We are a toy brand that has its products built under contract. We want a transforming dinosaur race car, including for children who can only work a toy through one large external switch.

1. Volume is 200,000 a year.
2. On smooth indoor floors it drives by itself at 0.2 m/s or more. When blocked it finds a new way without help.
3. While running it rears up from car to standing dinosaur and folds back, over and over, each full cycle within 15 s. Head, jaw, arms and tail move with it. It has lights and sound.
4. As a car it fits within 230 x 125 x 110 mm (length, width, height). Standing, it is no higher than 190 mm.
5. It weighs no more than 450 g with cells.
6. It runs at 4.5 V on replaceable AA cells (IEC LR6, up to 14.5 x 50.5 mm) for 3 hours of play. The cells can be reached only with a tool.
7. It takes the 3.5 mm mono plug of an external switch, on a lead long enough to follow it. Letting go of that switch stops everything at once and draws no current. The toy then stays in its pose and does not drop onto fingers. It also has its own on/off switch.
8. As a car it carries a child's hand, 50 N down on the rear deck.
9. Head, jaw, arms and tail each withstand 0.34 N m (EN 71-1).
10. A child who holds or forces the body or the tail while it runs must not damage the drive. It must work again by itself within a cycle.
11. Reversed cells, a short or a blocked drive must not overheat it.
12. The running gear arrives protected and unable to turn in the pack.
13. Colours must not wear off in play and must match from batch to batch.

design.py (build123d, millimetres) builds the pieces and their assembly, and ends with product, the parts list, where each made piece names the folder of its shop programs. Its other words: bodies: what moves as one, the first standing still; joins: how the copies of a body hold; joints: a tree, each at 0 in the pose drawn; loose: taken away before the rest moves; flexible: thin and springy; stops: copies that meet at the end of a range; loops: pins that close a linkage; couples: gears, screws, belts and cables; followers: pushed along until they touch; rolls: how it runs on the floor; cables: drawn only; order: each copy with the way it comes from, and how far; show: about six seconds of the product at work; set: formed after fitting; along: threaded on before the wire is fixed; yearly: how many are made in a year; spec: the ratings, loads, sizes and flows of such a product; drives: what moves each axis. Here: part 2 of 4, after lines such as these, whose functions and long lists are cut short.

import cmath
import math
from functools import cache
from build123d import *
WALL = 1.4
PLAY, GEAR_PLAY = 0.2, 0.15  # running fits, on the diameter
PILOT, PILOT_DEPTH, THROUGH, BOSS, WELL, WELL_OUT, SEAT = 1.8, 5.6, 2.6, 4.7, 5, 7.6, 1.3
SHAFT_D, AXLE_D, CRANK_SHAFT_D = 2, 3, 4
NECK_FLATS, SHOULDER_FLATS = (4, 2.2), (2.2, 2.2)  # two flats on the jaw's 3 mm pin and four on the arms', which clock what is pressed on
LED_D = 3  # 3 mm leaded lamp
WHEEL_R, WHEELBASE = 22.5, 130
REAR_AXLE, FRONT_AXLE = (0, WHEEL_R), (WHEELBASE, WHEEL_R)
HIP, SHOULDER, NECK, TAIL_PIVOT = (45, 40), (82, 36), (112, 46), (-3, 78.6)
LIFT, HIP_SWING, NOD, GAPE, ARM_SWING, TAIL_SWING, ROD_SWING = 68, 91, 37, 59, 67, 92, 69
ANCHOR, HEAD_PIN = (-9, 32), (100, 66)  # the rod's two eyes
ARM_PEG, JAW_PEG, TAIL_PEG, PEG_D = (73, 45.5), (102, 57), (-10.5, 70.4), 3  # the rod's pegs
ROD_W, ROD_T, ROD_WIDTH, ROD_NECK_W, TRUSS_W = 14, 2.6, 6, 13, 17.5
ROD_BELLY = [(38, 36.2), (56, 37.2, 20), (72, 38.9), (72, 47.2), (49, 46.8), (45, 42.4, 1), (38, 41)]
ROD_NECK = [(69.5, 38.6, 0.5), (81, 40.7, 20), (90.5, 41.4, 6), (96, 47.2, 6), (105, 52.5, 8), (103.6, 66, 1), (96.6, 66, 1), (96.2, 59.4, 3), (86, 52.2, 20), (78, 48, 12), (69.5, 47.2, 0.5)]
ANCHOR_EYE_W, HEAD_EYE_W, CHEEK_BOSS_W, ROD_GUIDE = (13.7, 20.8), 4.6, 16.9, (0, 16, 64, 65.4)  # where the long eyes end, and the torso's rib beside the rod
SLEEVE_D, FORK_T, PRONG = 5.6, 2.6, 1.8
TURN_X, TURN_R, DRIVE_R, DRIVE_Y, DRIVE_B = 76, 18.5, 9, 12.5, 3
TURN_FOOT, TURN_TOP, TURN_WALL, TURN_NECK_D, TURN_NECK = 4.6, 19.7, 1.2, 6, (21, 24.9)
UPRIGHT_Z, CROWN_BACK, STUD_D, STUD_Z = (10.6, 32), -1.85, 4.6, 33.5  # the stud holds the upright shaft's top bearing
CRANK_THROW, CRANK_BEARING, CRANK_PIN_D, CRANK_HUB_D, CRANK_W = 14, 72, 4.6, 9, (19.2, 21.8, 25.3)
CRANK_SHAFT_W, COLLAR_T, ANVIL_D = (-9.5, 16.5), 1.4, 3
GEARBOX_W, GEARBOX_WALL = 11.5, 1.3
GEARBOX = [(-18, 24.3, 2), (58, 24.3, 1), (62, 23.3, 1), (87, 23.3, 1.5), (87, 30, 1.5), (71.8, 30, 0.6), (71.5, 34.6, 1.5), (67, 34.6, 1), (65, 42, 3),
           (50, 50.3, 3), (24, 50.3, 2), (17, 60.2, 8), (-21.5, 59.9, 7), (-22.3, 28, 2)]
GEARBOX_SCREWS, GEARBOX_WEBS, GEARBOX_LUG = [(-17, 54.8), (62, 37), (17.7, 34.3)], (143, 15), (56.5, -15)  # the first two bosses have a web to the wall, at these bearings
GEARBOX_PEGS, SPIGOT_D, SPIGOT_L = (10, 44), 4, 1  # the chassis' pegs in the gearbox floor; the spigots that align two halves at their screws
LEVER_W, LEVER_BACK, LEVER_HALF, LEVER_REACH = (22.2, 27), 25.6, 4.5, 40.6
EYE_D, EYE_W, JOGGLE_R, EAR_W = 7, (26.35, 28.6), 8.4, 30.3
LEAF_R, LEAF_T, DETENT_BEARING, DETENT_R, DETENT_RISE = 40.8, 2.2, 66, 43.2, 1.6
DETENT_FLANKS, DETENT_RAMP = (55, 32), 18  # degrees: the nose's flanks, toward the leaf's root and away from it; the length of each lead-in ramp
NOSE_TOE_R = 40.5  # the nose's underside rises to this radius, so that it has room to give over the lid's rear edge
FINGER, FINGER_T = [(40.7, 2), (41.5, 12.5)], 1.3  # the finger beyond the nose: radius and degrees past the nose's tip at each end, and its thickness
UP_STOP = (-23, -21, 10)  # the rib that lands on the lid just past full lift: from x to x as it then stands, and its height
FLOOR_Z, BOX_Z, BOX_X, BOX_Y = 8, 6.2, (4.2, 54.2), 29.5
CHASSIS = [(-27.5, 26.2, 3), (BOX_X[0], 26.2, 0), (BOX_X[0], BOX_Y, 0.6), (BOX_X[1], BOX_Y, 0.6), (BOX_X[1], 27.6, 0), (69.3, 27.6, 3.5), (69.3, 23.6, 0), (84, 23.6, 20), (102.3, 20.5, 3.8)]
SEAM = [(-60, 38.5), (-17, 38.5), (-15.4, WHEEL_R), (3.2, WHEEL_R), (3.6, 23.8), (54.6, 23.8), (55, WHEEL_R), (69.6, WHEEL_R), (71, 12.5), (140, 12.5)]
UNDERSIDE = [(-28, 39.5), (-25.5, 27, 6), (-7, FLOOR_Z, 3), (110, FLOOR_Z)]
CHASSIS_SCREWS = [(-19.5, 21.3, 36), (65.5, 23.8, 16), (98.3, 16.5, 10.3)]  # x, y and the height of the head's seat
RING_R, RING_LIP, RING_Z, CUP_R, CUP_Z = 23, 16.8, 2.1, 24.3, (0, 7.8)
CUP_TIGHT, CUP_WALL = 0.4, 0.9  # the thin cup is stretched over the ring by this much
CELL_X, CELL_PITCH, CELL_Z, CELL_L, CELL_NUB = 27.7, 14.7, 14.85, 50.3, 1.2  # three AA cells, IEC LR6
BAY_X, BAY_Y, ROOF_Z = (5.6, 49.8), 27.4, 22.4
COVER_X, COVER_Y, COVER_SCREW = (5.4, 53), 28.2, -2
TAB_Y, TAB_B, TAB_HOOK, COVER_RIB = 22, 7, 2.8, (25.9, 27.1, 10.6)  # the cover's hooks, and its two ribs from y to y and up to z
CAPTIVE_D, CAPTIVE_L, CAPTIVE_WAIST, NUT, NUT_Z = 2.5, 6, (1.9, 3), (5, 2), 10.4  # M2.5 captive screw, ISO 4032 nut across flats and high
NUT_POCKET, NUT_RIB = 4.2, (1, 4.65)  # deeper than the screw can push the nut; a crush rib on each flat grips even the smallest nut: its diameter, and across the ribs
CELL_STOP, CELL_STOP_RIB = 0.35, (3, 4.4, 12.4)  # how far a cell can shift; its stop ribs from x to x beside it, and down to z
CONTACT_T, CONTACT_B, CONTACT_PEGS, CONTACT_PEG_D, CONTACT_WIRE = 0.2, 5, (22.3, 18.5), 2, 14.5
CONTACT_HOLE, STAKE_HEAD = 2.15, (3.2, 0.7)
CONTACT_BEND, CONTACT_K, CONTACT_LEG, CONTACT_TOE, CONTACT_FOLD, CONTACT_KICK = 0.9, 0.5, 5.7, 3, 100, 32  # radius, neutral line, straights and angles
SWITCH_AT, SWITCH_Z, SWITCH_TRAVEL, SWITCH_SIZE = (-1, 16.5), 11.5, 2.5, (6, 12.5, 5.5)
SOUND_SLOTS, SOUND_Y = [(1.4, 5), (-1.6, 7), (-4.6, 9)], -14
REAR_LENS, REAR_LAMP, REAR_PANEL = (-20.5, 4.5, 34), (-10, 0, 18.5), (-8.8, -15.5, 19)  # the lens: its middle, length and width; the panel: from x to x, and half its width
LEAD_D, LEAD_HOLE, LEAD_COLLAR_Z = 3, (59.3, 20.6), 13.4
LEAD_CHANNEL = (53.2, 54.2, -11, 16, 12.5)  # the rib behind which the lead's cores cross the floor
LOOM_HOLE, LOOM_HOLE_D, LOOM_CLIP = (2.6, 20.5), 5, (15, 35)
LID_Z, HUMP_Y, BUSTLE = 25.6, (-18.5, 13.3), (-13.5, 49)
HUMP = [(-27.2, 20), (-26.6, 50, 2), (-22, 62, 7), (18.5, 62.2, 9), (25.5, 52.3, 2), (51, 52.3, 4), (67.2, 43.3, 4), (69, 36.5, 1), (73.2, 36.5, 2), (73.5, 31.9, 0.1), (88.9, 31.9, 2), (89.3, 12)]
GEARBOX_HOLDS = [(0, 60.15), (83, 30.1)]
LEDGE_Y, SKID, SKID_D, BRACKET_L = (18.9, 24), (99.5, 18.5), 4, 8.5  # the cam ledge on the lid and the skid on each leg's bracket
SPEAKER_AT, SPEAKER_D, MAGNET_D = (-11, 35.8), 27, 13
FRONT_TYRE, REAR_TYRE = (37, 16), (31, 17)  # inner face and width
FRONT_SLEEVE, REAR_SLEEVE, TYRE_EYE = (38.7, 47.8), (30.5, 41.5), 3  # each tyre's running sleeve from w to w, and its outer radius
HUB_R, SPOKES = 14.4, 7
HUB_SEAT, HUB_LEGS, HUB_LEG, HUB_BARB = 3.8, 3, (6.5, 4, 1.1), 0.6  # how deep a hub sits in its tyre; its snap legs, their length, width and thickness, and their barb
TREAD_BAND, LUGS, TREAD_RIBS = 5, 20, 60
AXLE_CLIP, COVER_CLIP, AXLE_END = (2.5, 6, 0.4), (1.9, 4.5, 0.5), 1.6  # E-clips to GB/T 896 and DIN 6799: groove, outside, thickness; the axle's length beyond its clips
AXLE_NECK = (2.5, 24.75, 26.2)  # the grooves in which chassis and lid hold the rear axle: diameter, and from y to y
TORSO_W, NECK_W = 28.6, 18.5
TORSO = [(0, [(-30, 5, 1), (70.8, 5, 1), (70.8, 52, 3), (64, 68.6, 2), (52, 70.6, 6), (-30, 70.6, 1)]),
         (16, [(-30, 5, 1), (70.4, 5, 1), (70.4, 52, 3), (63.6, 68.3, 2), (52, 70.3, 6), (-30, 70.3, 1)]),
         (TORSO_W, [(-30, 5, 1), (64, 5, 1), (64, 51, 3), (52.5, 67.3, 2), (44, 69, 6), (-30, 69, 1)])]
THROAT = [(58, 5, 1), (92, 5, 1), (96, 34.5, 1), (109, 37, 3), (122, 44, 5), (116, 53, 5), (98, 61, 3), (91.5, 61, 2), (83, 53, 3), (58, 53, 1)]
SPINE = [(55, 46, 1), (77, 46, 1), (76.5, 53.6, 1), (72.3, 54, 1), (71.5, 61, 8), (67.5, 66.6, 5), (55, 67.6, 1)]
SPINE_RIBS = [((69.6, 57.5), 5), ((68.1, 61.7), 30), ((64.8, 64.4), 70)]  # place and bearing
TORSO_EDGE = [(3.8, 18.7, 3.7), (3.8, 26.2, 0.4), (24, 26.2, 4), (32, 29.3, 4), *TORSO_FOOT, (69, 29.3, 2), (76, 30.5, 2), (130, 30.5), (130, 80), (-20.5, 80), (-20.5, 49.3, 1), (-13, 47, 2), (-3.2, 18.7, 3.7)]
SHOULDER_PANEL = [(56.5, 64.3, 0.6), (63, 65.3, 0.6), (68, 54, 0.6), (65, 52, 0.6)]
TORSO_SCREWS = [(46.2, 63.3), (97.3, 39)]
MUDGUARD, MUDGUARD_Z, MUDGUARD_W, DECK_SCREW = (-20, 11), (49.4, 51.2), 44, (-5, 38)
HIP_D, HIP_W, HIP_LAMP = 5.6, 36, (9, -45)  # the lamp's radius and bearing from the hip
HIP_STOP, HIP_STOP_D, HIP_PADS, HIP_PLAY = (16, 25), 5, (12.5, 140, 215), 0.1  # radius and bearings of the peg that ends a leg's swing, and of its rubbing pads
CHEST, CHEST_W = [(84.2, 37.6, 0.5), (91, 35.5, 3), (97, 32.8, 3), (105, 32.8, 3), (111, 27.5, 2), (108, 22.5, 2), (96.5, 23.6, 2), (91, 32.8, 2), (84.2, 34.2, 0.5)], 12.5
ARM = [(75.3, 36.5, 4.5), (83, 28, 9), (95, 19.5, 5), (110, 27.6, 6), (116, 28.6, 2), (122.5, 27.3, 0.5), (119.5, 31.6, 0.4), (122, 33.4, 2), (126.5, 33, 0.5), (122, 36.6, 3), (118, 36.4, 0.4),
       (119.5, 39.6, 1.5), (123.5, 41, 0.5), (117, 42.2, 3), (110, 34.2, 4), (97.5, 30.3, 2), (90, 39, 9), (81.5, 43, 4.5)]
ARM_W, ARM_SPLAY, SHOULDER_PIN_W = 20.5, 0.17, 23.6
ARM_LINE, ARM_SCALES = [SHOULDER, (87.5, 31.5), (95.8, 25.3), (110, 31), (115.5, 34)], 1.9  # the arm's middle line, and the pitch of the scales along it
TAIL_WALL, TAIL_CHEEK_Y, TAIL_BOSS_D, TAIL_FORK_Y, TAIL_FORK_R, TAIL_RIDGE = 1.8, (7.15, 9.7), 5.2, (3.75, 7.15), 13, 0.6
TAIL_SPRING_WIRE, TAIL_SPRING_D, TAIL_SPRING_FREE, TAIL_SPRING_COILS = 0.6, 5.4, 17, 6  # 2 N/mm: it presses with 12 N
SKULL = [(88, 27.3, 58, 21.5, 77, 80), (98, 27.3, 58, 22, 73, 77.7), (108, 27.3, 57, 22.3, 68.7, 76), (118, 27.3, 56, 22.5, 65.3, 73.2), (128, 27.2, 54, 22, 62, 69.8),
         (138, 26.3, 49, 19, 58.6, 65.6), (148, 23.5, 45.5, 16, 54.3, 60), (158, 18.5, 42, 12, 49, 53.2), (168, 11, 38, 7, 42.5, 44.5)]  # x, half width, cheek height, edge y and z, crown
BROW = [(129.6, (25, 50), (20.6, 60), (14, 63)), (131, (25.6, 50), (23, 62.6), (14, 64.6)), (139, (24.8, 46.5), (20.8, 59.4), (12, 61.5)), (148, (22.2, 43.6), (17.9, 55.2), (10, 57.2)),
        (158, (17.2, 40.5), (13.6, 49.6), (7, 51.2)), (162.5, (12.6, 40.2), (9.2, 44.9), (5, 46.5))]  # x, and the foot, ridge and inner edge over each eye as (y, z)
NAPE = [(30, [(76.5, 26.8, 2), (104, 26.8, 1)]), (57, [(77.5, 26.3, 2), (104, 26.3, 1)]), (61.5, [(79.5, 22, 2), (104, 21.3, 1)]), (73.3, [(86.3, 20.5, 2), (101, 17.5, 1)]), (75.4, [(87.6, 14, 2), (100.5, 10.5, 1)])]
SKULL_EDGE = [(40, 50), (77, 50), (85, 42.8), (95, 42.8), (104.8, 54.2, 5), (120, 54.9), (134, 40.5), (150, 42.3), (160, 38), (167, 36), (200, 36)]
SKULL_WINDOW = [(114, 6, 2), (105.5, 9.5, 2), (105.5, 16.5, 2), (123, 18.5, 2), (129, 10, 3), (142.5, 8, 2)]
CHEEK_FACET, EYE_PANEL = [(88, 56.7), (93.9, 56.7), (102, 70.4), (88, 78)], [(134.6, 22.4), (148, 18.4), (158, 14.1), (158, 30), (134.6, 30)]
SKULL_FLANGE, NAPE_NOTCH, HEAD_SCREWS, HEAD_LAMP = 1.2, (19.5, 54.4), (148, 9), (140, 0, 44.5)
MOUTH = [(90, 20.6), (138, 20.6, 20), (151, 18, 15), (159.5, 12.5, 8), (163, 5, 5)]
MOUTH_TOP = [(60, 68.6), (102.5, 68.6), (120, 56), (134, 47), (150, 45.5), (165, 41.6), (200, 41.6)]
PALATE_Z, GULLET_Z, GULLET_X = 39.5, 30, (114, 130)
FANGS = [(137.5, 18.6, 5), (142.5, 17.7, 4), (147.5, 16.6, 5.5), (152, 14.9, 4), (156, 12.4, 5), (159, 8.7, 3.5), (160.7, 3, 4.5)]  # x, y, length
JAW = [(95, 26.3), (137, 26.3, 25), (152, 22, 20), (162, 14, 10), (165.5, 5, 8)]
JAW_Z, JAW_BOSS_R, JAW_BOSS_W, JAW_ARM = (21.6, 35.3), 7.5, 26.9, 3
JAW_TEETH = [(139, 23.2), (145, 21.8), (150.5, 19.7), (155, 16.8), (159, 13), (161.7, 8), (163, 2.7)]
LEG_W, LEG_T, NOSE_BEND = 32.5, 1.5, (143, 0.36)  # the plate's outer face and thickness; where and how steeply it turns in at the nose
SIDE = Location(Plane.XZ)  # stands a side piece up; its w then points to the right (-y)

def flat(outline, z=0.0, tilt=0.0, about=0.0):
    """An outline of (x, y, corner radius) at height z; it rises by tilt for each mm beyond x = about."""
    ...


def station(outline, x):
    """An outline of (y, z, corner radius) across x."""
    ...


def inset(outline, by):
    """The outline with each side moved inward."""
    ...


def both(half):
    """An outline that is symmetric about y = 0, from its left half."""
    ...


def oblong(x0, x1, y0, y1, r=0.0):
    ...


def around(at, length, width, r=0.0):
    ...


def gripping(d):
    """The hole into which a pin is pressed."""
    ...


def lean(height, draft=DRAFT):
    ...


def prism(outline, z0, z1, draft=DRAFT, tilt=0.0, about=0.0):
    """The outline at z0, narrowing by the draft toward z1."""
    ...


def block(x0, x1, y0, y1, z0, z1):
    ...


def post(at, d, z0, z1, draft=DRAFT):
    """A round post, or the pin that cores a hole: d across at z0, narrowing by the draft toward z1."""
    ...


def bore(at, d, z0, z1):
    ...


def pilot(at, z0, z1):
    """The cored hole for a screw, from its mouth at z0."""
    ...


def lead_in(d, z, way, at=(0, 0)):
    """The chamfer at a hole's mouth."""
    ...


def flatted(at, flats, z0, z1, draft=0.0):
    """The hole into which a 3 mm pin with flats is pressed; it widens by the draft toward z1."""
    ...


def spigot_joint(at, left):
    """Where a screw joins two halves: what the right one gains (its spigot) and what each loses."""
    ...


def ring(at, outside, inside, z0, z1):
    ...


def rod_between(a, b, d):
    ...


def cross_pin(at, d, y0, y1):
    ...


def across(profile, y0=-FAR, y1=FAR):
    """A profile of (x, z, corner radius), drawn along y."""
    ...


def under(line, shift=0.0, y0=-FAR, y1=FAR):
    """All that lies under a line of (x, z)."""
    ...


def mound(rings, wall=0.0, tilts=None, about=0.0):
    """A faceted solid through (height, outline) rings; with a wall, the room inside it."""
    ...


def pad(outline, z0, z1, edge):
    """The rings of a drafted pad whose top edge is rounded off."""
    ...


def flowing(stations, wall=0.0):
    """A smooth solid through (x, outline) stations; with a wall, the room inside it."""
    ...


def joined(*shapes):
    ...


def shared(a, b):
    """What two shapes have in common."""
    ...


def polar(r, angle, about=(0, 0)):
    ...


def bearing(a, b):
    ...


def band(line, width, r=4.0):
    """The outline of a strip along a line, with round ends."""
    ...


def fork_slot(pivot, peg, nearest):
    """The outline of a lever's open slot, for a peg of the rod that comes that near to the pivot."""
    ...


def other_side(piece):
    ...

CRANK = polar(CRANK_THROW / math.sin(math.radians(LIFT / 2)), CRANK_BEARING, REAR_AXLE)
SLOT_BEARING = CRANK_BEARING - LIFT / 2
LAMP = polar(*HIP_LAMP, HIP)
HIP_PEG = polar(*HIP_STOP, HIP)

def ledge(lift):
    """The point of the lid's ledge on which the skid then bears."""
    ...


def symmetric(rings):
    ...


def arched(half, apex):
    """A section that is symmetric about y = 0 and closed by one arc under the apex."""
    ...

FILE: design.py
def coil(outside, wire, length):
    with BuildPart() as spring:
        Cylinder(outside / 2, length, align=(Align.CENTER, Align.CENTER, Align.MIN))
        Hole(outside / 2 - wire)
    return spring.part


def make_tail_spring():
    return coil(TAIL_SPRING_D, TAIL_SPRING_WIRE, TAIL_FORK_Y[0] + TAIL_CHEEK_Y[0])


# ---------------------------------------------------------------- head
@cache
def skull_dome(wall=0.0):
    return flowing([(x, arched([(half, 25), (half - 0.7, cheek, 6), (y, z, 2.5)], z + 1.8 * (crown - z))) for x, half, cheek, y, z, crown in SKULL], wall)


@cache
def skull_body(wall=0.0):
    ends = mound(symmetric([(28, [(89.5, 32, 1), (150, 32, 1), (166.6, 9, 7)]), (43.5, [(90, 32, 1), (150, 32, 1), (166, 9, 7)]),
                            (57, [(90.6, 32, 1), (146, 32, 1), (160, 9, 7)]), (84, [(99.3, 32, 1), (138, 32, 1), (148, 9, 7)])]), wall)
    brow = Solid.make_loft([station([foot, (*ridge, 0.7), inner, (inner[0], foot[1])], x) for x, foot, ridge, inner in BROW], True)
    return joined(shared(skull_dome(wall), ends), mound(symmetric(NAPE), wall), *(() if wall else (brow, brow.mirror(Plane.XZ))))


def nape_notch():
    return prism(oblong(70, 84, -NAPE_NOTCH[0] - 0.4, NAPE_NOTCH[0] + 0.4), 30, NAPE_NOTCH[1])


def skull_opening(grow=0.0):
    return prism(inset(both(SKULL_WINDOW), -0.15 - grow), 55, 78)


HEAD_SCREW_SPOTS = [(HEAD_SCREWS[0], side * HEAD_SCREWS[1]) for side in (1, -1)]


def make_skull():
    with BuildPart() as skull:
        add(skull_body())
        add(under(SKULL_EDGE), mode=Mode.SUBTRACT)
        add([skull_body(WALL), nape_notch(), skull_opening()], mode=Mode.SUBTRACT)
        # the facet behind each cheek, and the panel under each brow
        for side in (1, -1):
            eye = prism([(x, side * y) for x, y in EYE_PANEL], 30, 70, 0).cut(under([(130, 52), (150, 46), (165, 40)]))
            add([field.cut(Pos(0, -side * 0.3, 0) * skull_body()) for field in (across(CHEEK_FACET, side * 22.6, side * 30), eye)], mode=Mode.SUBTRACT)
        # bosses for the mouth
        add([shared(post(at, BOSS + 0.5, 62, PALATE_Z + SEAT), skull_dome(WALL / 2)) for at in HEAD_SCREW_SPOTS])
        add([pilot(at, PALATE_Z + SEAT, 52) for at in HEAD_SCREW_SPOTS], mode=Mode.SUBTRACT)
    return skull.part


def make_skull_window():
    with BuildPart() as pane:
        add(shared(skull_opening(-0.05), skull_dome()))
        add(shared(skull_opening(SKULL_FLANGE), skull_dome(WALL + 0.04)))  # flange
        add(skull_dome(WALL + 1.1), mode=Mode.SUBTRACT)
    return pane.part


MOUTH_FLOOR = [(60, 70), (96.6, 70), (97.3, 52), (106, 36), (GULLET_X[0] - 1, GULLET_Z), (GULLET_X[1], GULLET_Z), (GULLET_X[1] + 3.5, PALATE_Z), (200, PALATE_Z)]


def mouth_room(wall):
    floor = [(60, 24), (GULLET_X[0] - 0.3, 24), (GULLET_X[0], GULLET_Z + wall), (GULLET_X[1] - 0.7 * wall, GULLET_Z + wall), (GULLET_X[1] + 3.5 - 0.7 * wall, PALATE_Z + wall), (200, PALATE_Z + wall)]
    return prism(inset(both(MOUTH), wall - 0.4), 75, 20, 0.6).cut(under(floor))


def lamp_rib(at, z0):
    """A rib with a notch in which a lamp lies along x."""
    x, y, z = at
    return prism(around((x, y), 1.8, 8), z0, z + 0.8).cut(rod_between((x - 3, y, z), (x + 3, y, z), LED_D + 0.1), block(x - 3, x + 3, y - LED_D / 2 - 0.05, y + LED_D / 2 + 0.05, z, z + 3))


def under_boss(side):
    """The room under a boss of the head pin, which opens downward"""
    x, z = HEAD_PIN
    return prism(oblong(x - 2.6, x + 2.6, side * (CHEEK_BOSS_W - 0.5), side * (NECK_W + 1)), 20, z, 0.55)


def make_mouth():
    with BuildPart() as mouth:
        add(shared(prism(inset(both(MOUTH), -0.4), 75, 20, 0.6), under(MOUTH_TOP)))
        add([under(MOUTH_FLOOR), mouth_room(SEAT)], mode=Mode.SUBTRACT)
        add([Solid.make_cone(1.7, 0.65, length, Plane((x, side * y, PALATE_Z + 0.2), z_dir=(0, 0, -1))) for x, y, length in FANGS for side in (1, -1)])
        # a rib for the lamp, and on each cheek a pad with a boss for the head pin
        add(lamp_rib(HEAD_LAMP, PALATE_Z + 1))
        for side in (1, -1):
            pad = block(HEAD_PIN[0] - 2.1, HEAD_PIN[0] + 2.1, side * NECK_W, side * (MOUTH[0][1] - 0.5), 40, HEAD_PIN[1]).cut(under(MOUTH_FLOOR), under_boss(side))
            add([pad, cross_pin(HEAD_PIN, 4.2, side * CHEEK_BOSS_W, side * (MOUTH[0][1] - 0.5))])
        add([cross_pin(NECK, AXLE_D + PLAY, -25, 25), cross_pin(HEAD_PIN, gripping(SHAFT_D), -25, 25), *(bore(at, THROUGH, 38, 42) for at in HEAD_SCREW_SPOTS)], mode=Mode.SUBTRACT)
    return mouth.part


def jaw_bowl(wall=0.0):
    plan, (low, top) = inset(both(JAW), wall), JAW_Z
    chin = lambda back, by: inset([(x - back * max(0, x - 137) / 28, y, r) for x, y, r in plan], by)
    return Solid.make_loft([flat(chin(7, 2.2), low + wall), flat(chin(4.5, 0.8), low + 2.5 + wall / 2), flat(chin(0, 0), top - 2), flat(chin(0, -0.4), 58)], True)


def jaw_panel(wall=0.0):
    """The sunken panel under the chin."""
    outline = inset(both([(122, 23), (139, 21, 20), (151, 15, 8), (154.5, 5, 6)]), -wall)
    return prism(outline, JAW_Z[0] - 0.5, JAW_Z[0] + 1.8 + wall, 45)


JAW_TOP = [(NECK[0] - JAW_BOSS_R, NECK[1] + JAW_BOSS_R, JAW_BOSS_R), (NECK[0] + 4.5, NECK[1] + JAW_BOSS_R, JAW_BOSS_R), (135, JAW_Z[1] + 0.8, 2), (170, JAW_Z[1] - 0.3)]
JAW_SIDE = [*JAW_TOP, (170, 15), (138.5, 15), (117, NECK[1] - JAW_BOSS_R - 0.6, 3), (NECK[0] - JAW_BOSS_R, NECK[1] - JAW_BOSS_R, JAW_BOSS_R)]


def jaw_room():
    arms = [prism(oblong(90, 123, y * (JAW[0][1] - JAW_ARM - 0.3), y * 40), 25, 60) for y in (1, -1)]
    return jaw_bowl(WALL).cut(jaw_panel(WALL), *arms)


def jaw_eye(side, reach=30):
    """The neck pin's seat in one arm of the jaw, with its lead-in."""
    return SIDE * joined(flatted(NECK, NECK_FLATS, -side * (JAW[0][1] - JAW_ARM - 1), -side * reach), post(NECK, AXLE_D + 0.6, -side * JAW_BOSS_W, -side * (JAW_BOSS_W - 0.8), 42))


def make_jaw():
    with BuildPart() as jaw:
        add(shared(jaw_bowl(), across(JAW_SIDE)))
        add(jaw_room(), mode=Mode.SUBTRACT)
        add(jaw_panel(), mode=Mode.SUBTRACT)
        add([cross_pin(NECK, 2 * JAW_BOSS_R - 1.4, side * (JAW[0][1] - 1), side * JAW_BOSS_W) for side in (1, -1)])
        add([jaw_eye(side) for side in (1, -1)], mode=Mode.SUBTRACT)  # the eyes are cored from outside, so the pin's ends show
        teeth = [joined(post((x, y * way), 2.6, 24, JAW_Z[1] - 0.5, 1), post((x, y * way), 2.2, JAW_Z[1] - 0.5, JAW_Z[1] + 3.2, 10)) for x, y in JAW_TEETH for way in (1, -1)]
        add([shared(tooth, jaw_bowl(0.5)) for tooth in teeth])
    return jaw.part


def on_arm(outline, low, high, draft=0.0):
    """A prism between two heights over the arm's splayed back."""
    return prism(outline, ARM_W + low, ARM_W + high, draft, ARM_SPLAY, SHOULDER[0] - 5)


def arm_muscle():
    outline = band(ARM_LINE, 7.6, 3)
    rings = [(ARM_W + z, inset(outline, step)) for z, step in ((-1, 0.2), (2.2, 0.4), (3.5, 1.1), (4.2, 2.3))]
    return mound(rings, 0, [ARM_SPLAY, ARM_SPLAY, ARM_SPLAY - 0.025, ARM_SPLAY - 0.045], SHOULDER[0] - 5)


def arm_scales():
    """Lines across the upper arm and the forearm."""
    runs = [(ARM_LINE[k], bearing(*ARM_LINE[k:k + 2]), start, count) for k, start, count in ((0, 3.2, 2), (1, 0.2, 4), (2, 3.5, 6))]
    lines = [band([polar(side * 4.2, way + 90, polar(start + n * ARM_SCALES, way, at)) for side in (1, -1)], 0.5) for at, way, start, count in runs for n in range(count)]
    return [on_arm(line, 2.3, 6).cut(Pos(0, 0, -0.25) * arm_muscle()) for line in lines]


@cache
def make_arm_right():
    with BuildPart() as arm:
        add([on_arm(ARM, 0, 1.8, 6), arm_muscle()])
        add([on_arm(oblong(60, 140, 10, 50), -3, 0), *arm_scales()], mode=Mode.SUBTRACT)
        # the boss that is pressed on the shoulder pin
        add(post(SHOULDER, 6.6, ARM_W + 2, NECK_W + 0.4))
        add([flatted(SHOULDER, SHOULDER_FLATS, NECK_W, SHOULDER_PIN_W), post(SHOULDER, AXLE_D + 0.5, NECK_W + 0.4, NECK_W + 1.2, 42)], mode=Mode.SUBTRACT)
    return arm.part


def make_arm_left():
    return other_side(make_arm_right())


# ---------------------------------------------------------------- torso
@cache
def torso_body(wall=0.0):
    ribs = [mound([(-1, inset(SPINE, step)), (w, inset(SPINE, step + 0.4))], wall) for step, w in (((0, 4), (0.9, 8.5), (1.8, 12.5)) if not wall else ((1, 9),))]
    return joined(mound([(w - (not w), outline) for w, outline in TORSO], wall), mound(pad(THROAT, -1, NECK_W, 1), wall), *ribs)


def torso_openings():
    """Where the wall along the seam is left away: under the tail, at the end of the neck and over the chest."""
    return [prism(oblong(-40, 24, 60, 80), -2, TORSO_W - WALL - 2.2), prism([(94, 56), (108, 44), (126, 42), (126, 70), (94, 70)], -2, NECK_W - WALL - 0.3),
            prism([(90, 25), (100, 25), (100, 34), (96.8, 34.3), (90, 37)], -2, CHEST_W + 0.6)]


def detent(foot):
    """The corners of the lift lever's nose: its tip, and where its flanks come down to that radius"""
    near, far = (math.degrees((DETENT_R - foot) / math.tan(math.radians(flank)) / DETENT_R) for flank in DETENT_FLANKS)
    return [polar(r, DETENT_BEARING + turn, REAR_AXLE) for r, turn in ((foot, -near), (DETENT_R, 0), (foot, far))]


def make_lift_lever():
    """It swings on the rear axle, and the crank pin runs between its rails. The nose on its leaf carries the torso along, and jumps out of its notch when that is forced.

    A push toward the leaf's root bows the nose into the notch, so the flank that takes it is the shallow one.
    A finger beyond the nose stays behind the torso's wall when the torso is pulled right up, and leads the nose back in.
    """
    (low, high), half = LEVER_W, (CRANK_PIN_D + PLAY) / 2
    along = Pos(*REAR_AXLE) * Rot(0, 0, SLOT_BEARING)
    leaf = [polar(r, SLOT_BEARING + 4.5 + k * (DETENT_BEARING - SLOT_BEARING - 5.5) / 6, REAR_AXLE) for r, ks in ((LEAF_R, range(7)), (LEAF_R - LEAF_T, range(6, -1, -1))) for k in ks]
    near, (_, tip, far) = detent(LEAF_R - 0.3)[0], detent(DETENT_R - DETENT_RISE)
    toe, heel = polar(NOSE_TOE_R, bearing(REAR_AXLE, far), REAR_AXLE), polar(LEAF_R - LEAF_T + 0.2, bearing(REAR_AXLE, near), REAR_AXLE)
    with BuildPart() as lever:
        add(along * prism([(5.5, 0.3), (11.5, -LEVER_HALF), (LEVER_REACH, -LEVER_HALF, 0.5), (LEVER_REACH, LEVER_HALF), (5.5, LEVER_HALF)], high, low))
        with BuildSketch(Plane.XY.offset(high)):
            with BuildLine():
                ThreePointArc(leaf[0], leaf[3], leaf[6])
                Line(leaf[6], leaf[7])
                ThreePointArc(leaf[7], leaf[10], leaf[13])
                Line(leaf[13], leaf[0])
            make_face()
        extrude(amount=high - low, dir=(0, 0, -1), taper=0.6)
        add(prism([near, (*tip, 0.4), (*far, 0.4), (*toe, 0.4), heel], high, low, 0.6))
        add(prism(band([polar(r, DETENT_BEARING + turn, REAR_AXLE) for r, turn in FINGER], FINGER_T), high, LEVER_BACK, 0.6))
        add(along * prism(oblong(0, 45, -half - 0.05, half + 0.05), low, LEVER_BACK, 0.6), mode=Mode.SUBTRACT)
        add(along * prism(oblong(0, 10.2, -10, 0), low, LEVER_BACK, 0.6), mode=Mode.SUBTRACT)
        add([bore(REAR_AXLE, EYE_D, *EYE_W), along * prism([(0, -1.5), (3.4, -0.2), (5.6, 0.5), (7.9, -0.6, 0.5), (7, 4, 1), (0, EYE_D / 2 - 0.1)], *EYE_W, 0)])
        add([bore(REAR_AXLE, AXLE_D + PLAY, 20, 30), lead_in(AXLE_D + PLAY, EYE_W[0], 1, REAR_AXLE)], mode=Mode.SUBTRACT)
    return lever.part


def detent_cam():
    """The notch for the lever's nose, between two shallow ramps by which the nose finds it again"""
    near, tip, far = detent(DETENT_R - DETENT_RISE)
    at = lambda r, turn: polar(DETENT_R + r, DETENT_BEARING + turn, REAR_AXLE)
    return [at(0.4, -DETENT_RAMP - 3), (*near, 0.6), tip, (*far, 0.6), at(0.4, DETENT_RAMP), at(1.8, DETENT_RAMP), at(1.4, 0), at(1.8, -DETENT_RAMP - 3)]


def torso_half(left):
    inner = TORSO_W - WALL
    with BuildPart() as half:
        add([torso_body(), *(prism(band([at, polar(0.9, way, at)], 1.4), 0, 11.5) for at, way in SPINE_RIBS)])
        add(torso_body(WALL), mode=Mode.SUBTRACT)
        add(torso_openings(), mode=Mode.SUBTRACT)
        add(prism(SHOULDER_PANEL, 17, 30, 0).cut(mound(TORSO, 0.4)), mode=Mode.SUBTRACT)
        if not left:
            # the lift lever's notch, and an ear that is joggled out over the lever's eye
            add([prism(detent_cam(), inner + 0.2, LEVER_W[0], 0.6), post(REAR_AXLE, 2 * (JOGGLE_R + WALL), inner + 0.5, EAR_W)])
            add(post(REAR_AXLE, 2 * JOGGLE_R, inner - 1, EYE_W[1] + 0.15), mode=Mode.SUBTRACT)
        else:
            # an ear that bears on the chassis, the rod's guide, the stop past full lift, and two posts between which the lamps' wires are wedged
            (x0, x1, height), risen = UP_STOP, Pos(*REAR_AXLE) * Rot(0, 0, -LIFT - 0.5) * Pos(-REAR_AXLE[0], -REAR_AXLE[1])
            add([bore(REAR_AXLE, EYE_D, EYE_W[0], EAR_W), prism(oblong(*ROD_GUIDE, 0.5), inner + 0.2, TRUSS_W + 0.3, 0.6), risen * prism(oblong(x0, x1, BUSTLE[1], BUSTLE[1] + height, 0.4), inner + 0.2, LEVER_W[0], 0.6)])
            add([post(polar(2.4, 30 + a, LOOM_CLIP), 2.7, inner + 0.2, LOOM_HOLE[1] - 1.5, 0.6) for a in (90, -90)])
        add(prism(TORSO_EDGE, 0, 50, 0), mode=Mode.INTERSECT)
        # mudguard, with a notch for the deck's screw
        add(prism(oblong(*MUDGUARD, MUDGUARD_Z[0] - 0.15, MUDGUARD_Z[1] + 0.15, 0.5), TORSO_W - 0.5, MUDGUARD_W, 0.6))
        add(across([(DECK_SCREW[0] + way * x, w, r) for way, x, w, r in ((-1, 1.3, DECK_SCREW[1] - 1.3, 1.2), (1, 1.3, DECK_SCREW[1] - 1.3, 1.2), (1, 1.6, 50, 0), (-1, 1.6, 50, 0))], 45, 55), mode=Mode.SUBTRACT)
        # hip pivot with its rubbing ring, pads and stop peg, lamp socket and screw tubes
        foot, face = TORSO_W - 0.5, LEG_W - LEG_T - HIP_PLAY
        add([post(HIP, HIP_D, foot, HIP_W, 0.6), post(HIP, HIP_D + 4, foot, face), *(post(polar(HIP_PADS[0], a, HIP), 3, foot, face) for a in HIP_PADS[1:]),
             post(HIP_PEG, HIP_STOP_D + 2.4, foot, face), bore(HIP_PEG, HIP_STOP_D, foot, LEG_W), post(LAMP, LED_D + 3, inner + 0.5, inner - 1.5)])
        for at in TORSO_SCREWS:
            top, (spigot, holes) = TORSO_W if at[0] < 60 else NECK_W, spigot_joint(at, left)
            add([post(at, WELL_OUT + lean(2 * top), top - 0.5, 0), *spigot])
            add([post(at, WELL + lean(2 * top), top + 1, SPIGOT_L + SEAT if left else PILOT_DEPTH + 1.2), *holes], mode=Mode.SUBTRACT)
        add([bore(REAR_AXLE, AXLE_D + PLAY, 20, 35), pilot(HIP, HIP_W, TORSO_W - 0.4), post(HIP_PEG, HIP_STOP_D - 2.4, inner - 0.5, LEG_W - SEAT), bore(LAMP, LED_D + 0.1, 20, 30),
             *(bore(at, SLEEVE_D + PLAY, 10, 20) for at in (SHOULDER, NECK))], mode=Mode.SUBTRACT)
    return half.part


def make_torso_right():
    return torso_half(False)


def make_torso_left():
    return other_side(torso_half(True))

def forked_sleeve(at, peg, nearest):
    """A sleeve that runs in both torso halves, and its tall fork, which reaches over to the rod so that the peg is short."""
    way, reach, top = bearing(at, peg), math.dist(at, peg), 0.4 - ROD_NECK_W
    blade, prongs = band([polar(2.6, way, at), polar(nearest - 3, way, at)], FORK_T), band([polar(nearest - 0.2, way, at), polar(reach + 2, way, at)], PEG_D + PLAY + 2 * PRONG + 0.4)
    with BuildPart() as lever:
        add([s for side in (1, -1) for s in (post(at, SLEEVE_D + 1.5, 0, side * (NECK_W - WALL - 0.3)), bore(at, SLEEVE_D, side * (NECK_W - 2), side * (NECK_W + 0.3)))])
        add([prism(blade, 0, top, 0.6), shared(prism(prongs, 0, top, 0.6), post(at, 2 * reach + 3.6, 0, top, 0.6))])
        add(prism(fork_slot(at, peg, nearest), top - 0.1, 0.1, 0.55), mode=Mode.SUBTRACT)
    return lever.part


def sleeve_bore(at, flats):
    """The pin's seat in the middle of a sleeve, and from each end a wider way that leads into it."""
    ways = lambda side: (flatted(at, flats, side * 2, side * 6, 0.55), post(at, AXLE_D + 0.6, side * (NECK_W + 1), side * 5.5, 0.55), post(at, AXLE_D + 0.3, side * 5.5, side * 4.7, 40))
    return [flatted(at, flats, -2, 2), *ways(1), *ways(-1)]


def make_chest():
    with BuildPart() as chest:
        add([prism(CHEST, 0, way * CHEST_W) for way in (1, -1)])
        add([prism([(94.8, 30.8, 0.5), (104.5, 31.3, 2), (109.2, 27.2, 1), (107, 24.2, 1), (97.6, 25.1, 1)], way * (CHEST_W + 1), way * 0.7) for way in (1, -1)], mode=Mode.SUBTRACT)
        add(forked_sleeve(SHOULDER, ARM_PEG, 12.5))
        add(sleeve_bore(SHOULDER, SHOULDER_FLATS), mode=Mode.SUBTRACT)
    return chest.part


def make_jaw_lever():
    with BuildPart() as lever:
        add(forked_sleeve(NECK, JAW_PEG, 14))
        add(sleeve_bore(NECK, NECK_FLATS), mode=Mode.SUBTRACT)
    return lever.part


def make_rod():
    """A bar between two long eyes, deepest and thickest where it bends most, and on it a truss that carries the tail's peg."""
    low, high, neck, apex, seat = -ROD_W, -ROD_W - ROD_T, -ROD_NECK_W, (1, 64), (TAIL_PEG[0], TAIL_PEG[1] - 2)
    truss = (([(50, 44), apex], ROD_WIDTH - 2.2), ([(14, 35.3), apex], ROD_WIDTH - 2.4), ([polar(2, -20, apex), seat], ROD_WIDTH + 0.4))
    with BuildPart() as rod:
        add([prism(band([ANCHOR, (40, 39), (66, 43.2)], ROD_WIDTH), low, high, 0), prism(ROD_BELLY, low, high, 0), prism(ROD_NECK, neck, high, 0), bore(HEAD_PIN, 7.2, neck, high)])
        add([prism(band(line, width), low, -TRUSS_W) for line, width in truss])
        add([bore(ANCHOR, AXLE_D + 4, -ANCHOR_EYE_W[0], high), post(ANCHOR, AXLE_D + 3.4, high, -ANCHOR_EYE_W[1]), post(HEAD_PIN, SHAFT_D + 3.2, neck, -HEAD_EYE_W)])
        add([bore(at, PEG_D, neck, neck + 3.2) for at in (ARM_PEG, JAW_PEG)])
        shoulder = -TAIL_CHEEK_Y[1] - 0.7
        add([prism(around((TAIL_PEG[0], TAIL_PEG[1] - 0.3), 5.2, PEG_D + 0.8, 1.7), high, shoulder, 0.6), post(TAIL_PEG, PEG_D + 0.04, shoulder, 2 - TAIL_FORK_Y[0], 0.55)])
        add([bore(ANCHOR, AXLE_D + PLAY, 0, -25), bore(HEAD_PIN, SHAFT_D + PLAY, 0, -25), lead_in(AXLE_D + PLAY, -ANCHOR_EYE_W[1], 1, ANCHOR), lead_in(SHAFT_D + PLAY, -HEAD_EYE_W, -1, HEAD_PIN)], mode=Mode.SUBTRACT)
    return rod.part


# ---------------------------------------------------------------- wheels
def at_hub_legs(shape):
    return [Rot(0, 0, 360 / HUB_LEGS * k) * shape for k in range(HUB_LEGS)]


def leg_windows(width):
    """Where the hub's legs pass the floor of its seat"""
    floor, half = width - HUB_SEAT, HUB_LEG[1] / 2 + PLAY
    return at_hub_legs(shared(block(HUB_R - 1.9, HUB_R + 1, -half, half, floor - 2.6, floor), bore((0, 0), 2 * HUB_R + 0.1, 0, width)))


def tyre(face, width, sleeve):
    """A hard, hollow tyre, open on its inner side at z = 0. Its dish carries the sleeve on which it runs, and the hub's legs catch under its skirt."""
    shoulder, seat, way, (start, end) = (width - TREAD_BAND) / 2, HUB_R + 0.05, (AXLE_D + GEAR_PLAY) / 2, (w - face for w in sleeve)
    mouth, floor, skirt = way + lean(end - start, 0.55), width - HUB_SEAT, width - HUB_SEAT - HUB_LEG[0]
    with BuildPart() as piece:
        with BuildSketch(Plane.XZ):
            Polygon((WHEEL_R - 2.1, 0), (WHEEL_R - 0.7, 0), (WHEEL_R - 0.2, shoulder), (WHEEL_R, shoulder), (WHEEL_R - 0.1, width - shoulder), (WHEEL_R - 0.2, width - shoulder), (WHEEL_R - 0.6, width - 1),
                    (WHEEL_R - 1.8, width - 0.15), (WHEEL_R - 4.5, width), (HUB_R + 0.5, width - 0.2), (seat, width - 1), (seat, floor),
                    (HUB_R - 1.6, floor), (TYRE_EYE + 1.2, 4.2), (TYRE_EYE, 4.2),
                    (TYRE_EYE - 0.1, end), (way, end), (mouth, start + 0.3), (mouth + 0.3, start), (TYRE_EYE - 0.05, start), (TYRE_EYE, 2.8), (TYRE_EYE + 1.8, 2.8),
                    (HUB_R - 1, floor - SEAT), (seat, floor - SEAT), (seat + 0.07, skirt), (HUB_R + 1.3, skirt), (HUB_R + 1.45, width - 1.6), (WHEEL_R - 3.2, width - 1.6), (WHEEL_R - 2.3, width - 2.6), align=None)
        revolve()
        add(leg_windows(width), mode=Mode.SUBTRACT)
        notch = lambda z0, z1, r: prism(oblong(r, WHEEL_R + 2, -1.5, 1.5), z0, z1, 3)
        blocks = [notch(width + 1, width - shoulder, WHEEL_R - 1.2), notch(-1, shoulder, WHEEL_R - 1.35)]
        add([Rot(0, 0, 360 / LUGS * k) * b for k in range(LUGS) for b in blocks], mode=Mode.SUBTRACT)
        rib = prism([(WHEEL_R - 0.65, 0), (WHEEL_R + 0.3, -0.95), (WHEEL_R + 0.3, 0.95)], width, shoulder + 0.6, 1)
        add([Rot(0, 0, 360 / TREAD_RIBS * (k + 0.5)) * rib for k in range(TREAD_RIBS)], mode=Mode.SUBTRACT)
    return piece.part


def make_front_tyre():
    return tyre(*FRONT_TYRE, FRONT_SLEEVE)


def make_rear_tyre():
    return tyre(*REAR_TYRE, REAR_SLEEVE)


def make_hub():
    """A cap of seven spokes; z = 0 is the tyre's outer face."""
    catch, (_, wide, thick) = -HUB_SEAT - HUB_LEG[0] - 0.05, HUB_LEG
    with BuildPart() as hub:
        # snap legs
        with BuildSketch(Plane.XZ):
            Polygon((HUB_R - thick, -HUB_SEAT), (HUB_R - thick + 0.15, catch - 1.8), (HUB_R - 0.1, catch - 1.8), (HUB_R + HUB_BARB, catch - 0.3), (HUB_R + HUB_BARB, catch), (HUB_R + 0.08, catch), (HUB_R, -HUB_SEAT), align=None)
        revolve()
        add(Compound(at_hub_legs(prism(oblong(HUB_R - 2, HUB_R + 2, -wide / 2, wide / 2), -HUB_SEAT, catch - 2))), mode=Mode.INTERSECT)
        # rim, spokes, centre and bolt heads
        add(ring((0, 0), 2 * HUB_R, 2 * HUB_R - 4.4, -HUB_SEAT, -0.8))
        with BuildSketch(Plane.XY.offset(-3.4)):
            with PolarLocations(9, SPOKES, 90):
                Rectangle(8, 2.9)
        extrude(amount=2.1)
        add([post((0, 0), 11.6, -3.4, -1, 2), post((0, 0), 7.4, -1.2, -0.2, 20)])
        add([post(polar(5.3, 90 + 360 / SPOKES * k), 2.1, -1.6, -0.4, 10) for k in range(SPOKES)])
        add([post(polar(HUB_R - 1.1, 90 + 120 / SPOKES * (k + 0.5)), 1.3, -1, -0.5, 15) for k in range(3 * SPOKES)])
        add([post((0, 0), 6.2, -3.4, -2, 20), Rot(0, 0, 40) * block(-4, 4, -0.5, 0.5, -0.5, 1)], mode=Mode.SUBTRACT)
    return hub.part


# ---------------------------------------------------------------- chassis
def chassis_plan():
    return both(CHASSIS)


def tub(wall=0.0):
    """The chassis' outer shape, widest at the seam; with a wall, the room inside it."""
    floor = [(x + wall * (x < 0) * (1 if z > 20 else 0.4), z + wall * (1 if z < 20 else 0.4), *r) for x, z, *r in UNDERSIDE]
    sides = prism(inset(chassis_plan(), wall - lean(45 - WHEEL_R, 0.6)), 45, 2, 0.6)
    return sides.cut(under([(-60, floor[0][1]), *floor]))


def bay(grow=0.0):
    """The room for the cells."""
    return prism(oblong(BAY_X[0] - grow, BAY_X[1] + grow, -BAY_Y - grow, BAY_Y + grow), BOX_Z - 1, ROOF_Z + grow, 0.6)


def screw_spots():
    return [((x, side * y), z) for x, y, z in CHASSIS_SCREWS for side in (1, -1)]


def contact_spots():
    """x and side of each contact's pegs: the two bridges, then the two terminals."""
    return [(CELL_X - CELL_PITCH / 2, 1), (CELL_X + CELL_PITCH / 2, -1), (CELL_X - CELL_PITCH / 2, -1), (CELL_X + CELL_PITCH / 2, 1)]


def rear_opening(grow=0.0):
    x, length, width = REAR_LENS
    return around((x, 0), length + 2 * grow, width + 2 * grow, length / 2 - 0.2 + grow)


def switch_frame():
    return oblong(SWITCH_AT[0] - SWITCH_SIZE[0] / 2, SWITCH_AT[0] + SWITCH_SIZE[0] / 2, SWITCH_AT[1] - SWITCH_SIZE[1] / 2, SWITCH_AT[1] + SWITCH_SIZE[1] / 2)


def axle_way():
    """Chassis and lid close in two grooves of the rear axle and pinch it, so that it stands still."""
    return cross_pin(REAR_AXLE, gripping(AXLE_NECK[0]), -30, 30)


def wire_troughs():
    return [prism(around((x, 0), 2.2, 2 * CONTACT_WIRE + 2.6, 1), ROOF_Z - 0.1, ROOF_Z + 3, 0) for x, _ in contact_spots()[:2]]


def tab_ways():
    """Where the cover's hooks pass the floor and the bay's wall"""
    return [prism(around(((BAY_X[1] + COVER_X[1]) / 2 - 0.45, side * TAB_Y), COVER_X[1] - BAY_X[1] + 1.1, TAB_B + 0.6), 5, FLOOR_Z + 2 * WALL + 0.7, 0.6) for side in (1, -1)]


def cell_spots():
    """x of each cell, and the side on which its flat end lies."""
    return [(CELL_X + k * CELL_PITCH, 1 if k else -1) for k in (-1, 0, 1)]


def cell_stops():
    """Ribs beside each contact's leg, which stop the cell's flat end or its shoulder before the leg takes a set"""
    near, far, foot = CELL_STOP_RIB
    ends = [(x, way * side, CELL_L / 2 + CELL_STOP - nub) for x, side in cell_spots() for way, nub in ((1, 0), (-1, CELL_NUB))]
    return [prism(oblong(x + way * near, x + way * far, side * (y - 0.08), side * (BAY_Y + 0.6)), ROOF_Z + 0.3, foot, 0.55) for x, side, y in ends for way in (1, -1)]


def nut_pocket():
    return prism([polar(gripping(NUT[0]) / math.sqrt(3), 60 * k, (COVER_SCREW, 0)) for k in range(6)], NUT_Z, NUT_Z + 5, 0)


def nut_ribs():
    d, between = NUT_RIB
    return [post(polar((between + d) / 2, 30 + 60 * k, (COVER_SCREW, 0)), d, NUT_Z, NUT_Z + NUT_POCKET) for k in range(6)]


def peg_spots():
    return [(x, side * y) for x, side in contact_spots() for y in CONTACT_PEGS]


@cache
def chassis_shell():
    turn, floor = (TURN_X, 0), FLOOR_Z + WALL
    with BuildPart() as chassis:
        add(shared(tub(), under(SEAM)))
        add(tub(WALL), mode=Mode.SUBTRACT)
        # battery box, and the guard ring round the turntable
        add(prism(inset(oblong(*BOX_X, -BOX_Y, BOX_Y, 0.6), lean(WHEEL_R - floor, 0.6) + 0.03), floor, BOX_Z, 0.6))
        add(shared(bay(WALL), block(0, 60, -BAY_Y - 1, BAY_Y + 1, FLOOR_Z, 30)))
        add(post(turn, 2 * CUP_R + 0.8, BOX_Z - 1, FLOOR_Z), mode=Mode.SUBTRACT)
        add(post(turn, 2 * RING_R, floor - 0.2, RING_Z))
        fillet(chassis.faces().sort_by(Axis.Z)[0].edges(), 1.8)
        add([post(turn, 2 * (RING_R - WALL), floor + 1, RING_Z + SEAT), bore(turn, 2 * RING_LIP, 0, 6), post(turn, 2 * RING_LIP + 5, RING_Z, RING_Z + 0.4, 81), bay()], mode=Mode.SUBTRACT)
        # the cover's rebate and the ways for its hooks
        add(prism(oblong(COVER_X[0] - 0.1, COVER_X[1] + 0.1, -COVER_Y - 0.1, COVER_Y + 0.1), 5, BOX_Z + WALL, 0).cut(bore(turn, 2 * RING_R + 1, 0, 9)), mode=Mode.SUBTRACT)
        add(block(2, 6, -6.2, 6.2, 5, FLOOR_Z), mode=Mode.SUBTRACT)
        add(tab_ways(), mode=Mode.SUBTRACT)
        # six screw wells, each with a socket that locates the lid's boss
        add([shared(post(at, WELL_OUT + lean(2 * (z - 7)), 7, z + SEAT + 0.9), tub(0.3)) for at, z in screw_spots()])
        add([s for at, z in screw_spots() for s in (post(at, WELL + lean(2 * (z - 7)), 7, z), bore(at, THROUGH, z - 1, z + 2), bore(at, BOSS + PLAY, z + SEAT, z + 3))], mode=Mode.SUBTRACT)
        # bosses for the cover's nut and the gearbox's screw, the switch's cradle, the lamp's rib, and the lead's collar and channel
        add(prism(oblong(*LEAD_CHANNEL[:4]), floor - 0.3, LEAD_CHANNEL[4]))
        add([post((COVER_SCREW, 0), NUT[0] + 3.4, FLOOR_Z + 0.5, NUT_Z + NUT_POCKET), post(GEARBOX_LUG, BOSS + 0.4, FLOOR_Z + 0.5, GEARBOX[0][1]), post(LEAD_HOLE, LEAD_D + 2.6, floor - 0.5, LEAD_COLLAR_Z),
             shared(lamp_rib(REAR_LAMP, FLOOR_Z), tub(0.5)), shared(prism(around((SWITCH_AT[0] + 0.7, SWITCH_AT[1] + 0.8), SWITCH_SIZE[0] + 3.9, SWITCH_SIZE[1] + 4.1), FLOOR_Z + 0.3, SWITCH_Z + 2), tub(0.3))])
        add([nut_pocket(), bore((COVER_SCREW, 0), CAPTIVE_D + 0.3, FLOOR_Z, NUT_Z + 1), bore((COVER_SCREW, 0), COVER_CLIP[1] + 0.6, 7, FLOOR_Z + 0.8)], mode=Mode.SUBTRACT)
        add(nut_ribs())
        add([pilot(GEARBOX_LUG, GEARBOX[0][1], floor + 1), post(LEAD_HOLE, LEAD_D + 0.3, 15, 7),
             prism(inset(switch_frame(), -0.08), SWITCH_Z + 2.5, SWITCH_Z), prism(inset(switch_frame(), 0.45), SWITCH_Z + 1, floor),
             prism(around(SWITCH_AT, 4.7, 5.2 + SWITCH_TRAVEL, 0.3), 7, floor + 0.5, 0)], mode=Mode.SUBTRACT)
        # pegs for the contacts, stops for the cells, troughs for the wires between them, and ribs and pegs that bed and locate the gearbox
        add([bore(at, CONTACT_PEG_D, ROOF_Z + 0.3, ROOF_Z - CONTACT_T) for at in peg_spots()] + cell_stops())
        add([post((x, 0), PEG_D, ROOF_Z + 1, GEARBOX[0][1] + GEARBOX_WALL + 0.6, 2) for x in GEARBOX_PEGS])
        add([prism(around((x, 0), 4.6, 2 * CONTACT_WIRE - 4.6), ROOF_Z + 0.3, ROOF_Z - 1.4) for x, _ in contact_spots()[:2]] + [prism(around((x, 0), 1.4, 22), ROOF_Z + 1, GEARBOX[0][1], 0) for x in GEARBOX_PEGS])
        add(wire_troughs(), mode=Mode.SUBTRACT)
        # the switch's recess, and the panel lines on the sloping tail
        front, back, half = REAR_PANEL
        lines = [prism(band([(back, half), (front, half), (front, -half), (back, -half)], 0.7, 0.5), 5, 25, 0), block(back - 2, front - 1, -1.7, 1.7, 5, 25)]
        add([prism(around(SWITCH_AT, 7.4, 11.6, 0.8), 7, FLOOR_Z + 0.4, 0), *(line.cut(tub(0.3)) for line in lines)], mode=Mode.SUBTRACT)
        # sound slots, rear lens and the notches of the rear axle
        add([prism(around((x, SOUND_Y), 1.2, length, 0.55), 7, floor + 1, 0) for x, length in SOUND_SLOTS] + [prism(rear_opening(), 15, 30, 0), axle_way()], mode=Mode.SUBTRACT)
    return chassis.part


def make_chassis():
    """The pegs are heat-staked over the contacts"""
    head, high = STAKE_HEAD
    with BuildPart() as chassis:
        add(chassis_shell())
        add([bore(at, head, ROOF_Z - CONTACT_T, ROOF_Z - CONTACT_T - high) for at in peg_spots()])
    return chassis.part


def lid_line(drop=0.0):
    """The lid's top beside the hump: it follows the cam ledge from a little below."""
    slope = [(x, z - 0.9 - drop, 30) for x, z in map(ledge, (62, 42, 22, 0))]
    return [(-40, LID_Z - drop), (30, LID_Z - drop, 8), (36, slope[0][1], 8), *slope, (106, slope[-1][1] - 2.8)]


def lid_sides(wall=0.0):
    return prism(inset(chassis_plan(), wall - lean(WHEEL_R - 10, 0.6)), 10, 64, 0.6)


@cache
def lid_body(wall=0.0):
    sides = lid_sides(wall)
    profile = [(x, z, r[0] if r else 0) for x, z, *r in inset([*HUMP, (HUMP[-1][0], 5), (HUMP[0][0], 5)], wall)]
    left, right = HUMP_Y[1] + 0.2, HUMP_Y[0] - 0.2
    hump_plan = [(-26.9, right, 0), (59.8, right, 4), (62.6, right + 1.4, 2), (62.6, -left, 0), (95, -left, 0), (95, left, 0), (-26.9, left, 0)]
    hump = shared(across(profile), prism(inset(hump_plan, wall), 10, 64, 0.55))
    bustle = shared(sides, under([(-40, BUSTLE[1] - wall), (BUSTLE[0] - 0.4 - wall, BUSTLE[1] - wall, 2 - wall), (BUSTLE[0] - wall, 5)]))
    return joined(shared(sides, under(lid_line(wall))), bustle, hump, post((TURN_X, 0), 2 * (TURN_R + 2 - wall), 10, TURN_TOP + 2.5 - wall))


def sound_holes(y0, y1):
    return [cross_pin((SPEAKER_AT[0] + x, SPEAKER_AT[1] + z), 2.4, y0, y1) for x in (0.5, 4.5, 8.5) for z in (-4, 0, 4)]


def make_lid():
    track = [Vector(x, 0, z) for x, z in map(ledge, range(-2, LIFT + 7, 4))]
    foot = [Vector(track[-1].X - 0.4, 0, 10), Vector(track[0].X + 0.1, 0, 10)]
    rail = Face(Wire([Edge.make_spline(track), *(Edge.make_line(a, b) for a, b in zip([track[-1], *foot], [*foot, track[0]]))]))
    with BuildPart() as lid:
        add(lid_body())
        add([post(at, BOSS + 0.3, 13, z + SEAT + PILOT_DEPTH + 1) for at, z in screw_spots()[4:]])
        # the cam ledges that carry the legs' skids; at the nose they stand out over the chassis
        for side in (1, -1):
            add(shared(Solid.extrude(Pos(0, side * 10, 0) * rail, (0, side * 20, 0)), prism(oblong(20, CHASSIS[-1][0] - 1, side * (LEDGE_Y[0] - 0.2), side * LEDGE_Y[1], 2), 12, 40, 0.6)))
        add([under(SEAM), lid_body(SEAT)], mode=Mode.SUBTRACT)
        # two ribs that hold the gearbox down, and six bosses
        add([prism(around((x, 0), 1.2, 20), z + 1.4, z) for x, z in GEARBOX_HOLDS])
        tops = [BUSTLE[1] - 0.7, ledge(43)[1] - 1.9, CHASSIS_SCREWS[2][2] + 6]
        add([post(at, BOSS + lean(2 * (tops[k // 2] - z - SEAT)), tops[k // 2], z + SEAT) for k, (at, z) in enumerate(screw_spots())])
        add([pilot(at, z + SEAT, z + SEAT + (PILOT_DEPTH if k > 1 else 10)) for k, (at, z) in enumerate(screw_spots())], mode=Mode.SUBTRACT)
        # ways for the rear axle, the crank and the anvil that backs its shaft in the press, the gearbox's stud, the rod's anchor pin, the loom and the sound
        add([axle_way(), cross_pin(CRANK, CRANK_HUB_D + 0.7, -20, -15), cross_pin(CRANK, ANVIL_D + 0.4, 10, 15), bore((TURN_X, 0), STUD_D + PLAY, 30, 33),
             cross_pin(ANCHOR, AXLE_D + 0.4, 10, 15), bore(LOOM_HOLE, LOOM_HOLE_D, 23, 27), *sound_holes(-20, -15)], mode=Mode.SUBTRACT)
    return lid.part


def make_battery_cover():
    top = BOX_Z + WALL
    with BuildPart() as cover:
        add(prism(oblong(*COVER_X, -COVER_Y, COVER_Y, 0.5), BOX_Z, top, 0))
        add(bore((TURN_X, 0), 2 * CUP_R + 1, 0, 10), mode=Mode.SUBTRACT)
        add(prism(oblong(COVER_SCREW - 3.4, COVER_X[0] + 0.5, -6, 6, 1), BOX_Z, top, 0))
        add(prism(oblong(COVER_SCREW - 3.4, 2.5, -6, 6, 1), BOX_Z, FLOOR_Z, 0))
        # two hooks that reach over the chassis floor, and a rib along each end of the cells
        front, toe, (inner, outer, crest) = COVER_X[1], FLOOR_Z + WALL + 0.1, COVER_RIB
        hook = [(front - WALL, top - 0.2), (front, top - 0.2), (front - 0.03, toe), (front + TAB_HOOK - 0.5, toe), (front + TAB_HOOK, toe + 0.4), (front + TAB_HOOK, toe + SEAT), (front - WALL + 0.05, toe + SEAT, 0.8)]
        for side in (1, -1):
            add([across(hook, side * (TAB_Y - TAB_B / 2), side * (TAB_Y + TAB_B / 2)), prism(oblong(BAY_X[0] + 2, BAY_X[1] - 1, side * inner, side * outer), top - 0.2, crest)])
        # a finger notch and sunken label fields
        marks = [block(1.2, 3.8, -4.8, 4.8, 5, BOX_Z + 0.4), *(prism(around(at, a, b), 5, BOX_Z + 0.2, 0) for at, a, b in (((28, 0), 18, 16), ((44.5, 0), 4.5, 18), ((39.8, 0), 3, 18), ((10.5, 0), 8, 8), ((45, -22), 9, 7)))]
        add([*marks, bore((COVER_SCREW, 0), CAPTIVE_D + 0.2, 5, 9), bore((COVER_SCREW, 0), WELL + 0.4, 5, FLOOR_Z - SEAT)], mode=Mode.SUBTRACT)
    return cover.part


def make_rear_lens():
    """z = 0 lies on the chassis' sloping tail."""
    _, length, width = REAR_LENS
    with BuildPart() as lens:
        add(prism(around((0, 0), length + 4.5, width + 2.2, 3.3), 0, 1.2, 8))
        add(prism(around((0.45, 0), length + 0.6, width - 0.3, 2.5), 0, -0.9, 0))
    return lens.part


def make_slider():
    """z = 0 lies on the chassis floor."""
    with BuildPart() as slider:
        with BuildSketch():
            Rectangle(4.7, SWITCH_SIZE[1] - SWITCH_TRAVEL - 1.7)
        extrude(amount=SWITCH_Z - FLOOR_Z - WALL - 0.2)
        add(prism(around((0, 0), 4.4, 4.4, 0.4), 0, -3.6))
        add(block(-0.97, 0.97, -0.97, 0.97, -1.5, 3), mode=Mode.SUBTRACT)  # takes the switch's lever
    return slider.part


def make_guard_cup():
    """The cap that shields the turntable in transit; it is pulled off before play."""
    low, high = CUP_Z
    grip = RING_R - lean(FLOOR_Z + WALL - 0.2 - high) - CUP_TIGHT / 2
    with BuildPart() as cup:
        with BuildSketch(Plane.XZ):
            Polygon((0, low), (CUP_R - 1.6, low), (CUP_R - 0.5, low + 1.1), (CUP_R, high), (grip + 0.3, high), (grip, high - 0.5), (grip - lean(high - RING_Z), RING_Z),
                    (grip - 0.6, low + CUP_WALL), (0, low + CUP_WALL), align=None)
        revolve()
        add([Rot(0, 0, 30 * k + 15) * prism(oblong(CUP_R - 1, CUP_R + 0.15, -0.6, 0.6), high, low + 1.6, 1) for k in range(12)])
        # the treads stand in two windows of its floor, which keep the turntable from swivelling
        add([prism(around((0, side * DRIVE_Y), DRIVE_R, DRIVE_B + 1, 0.8), low - 1, low + 2 * CUP_WALL, 0) for side in (1, -1)], mode=Mode.SUBTRACT)
    return cup.part


def contact_outline(bridge):
    """The strip before bending, as (x, y): the base lies along -y and the legs along +y from y = 0."""
    reach = contact_root()
    length = sum(contact_arcs()) + CONTACT_LEG + CONTACT_TOE
    far, near, tail = CELL_PITCH / 2 + CONTACT_B / 2, CELL_PITCH / 2 - CONTACT_B / 2, CONTACT_WIRE - 2 - reach
    right = [(2.4, tail, 0.6), (2.4, -4.2, 0.4), (far, -4.2, 0.6), (far, length, 1), (near, length, 1), (near, -1.3, 0.4)]
    return (right if bridge else [(2.4, tail, 0.6), (2.4, -1.3, 0.6)]) + [(-x, y, r) for x, y, r in right[::-1]]


def contact_arcs():
    return [math.radians(a) * (CONTACT_BEND + CONTACT_K * CONTACT_T) for a in (CONTACT_FOLD, CONTACT_KICK)]


def contact_root():
    """The y at which the base ends, so that the leg's knee bears on the cell."""
    fold, outer = math.radians(CONTACT_FOLD), CONTACT_BEND + CONTACT_T
    inward = CONTACT_BEND * math.sin(fold) + CONTACT_LEG * math.cos(fold) + outer * (math.sin(fold) - 1)
    return round(CELL_L / 2 - inward - 0.02, 2)
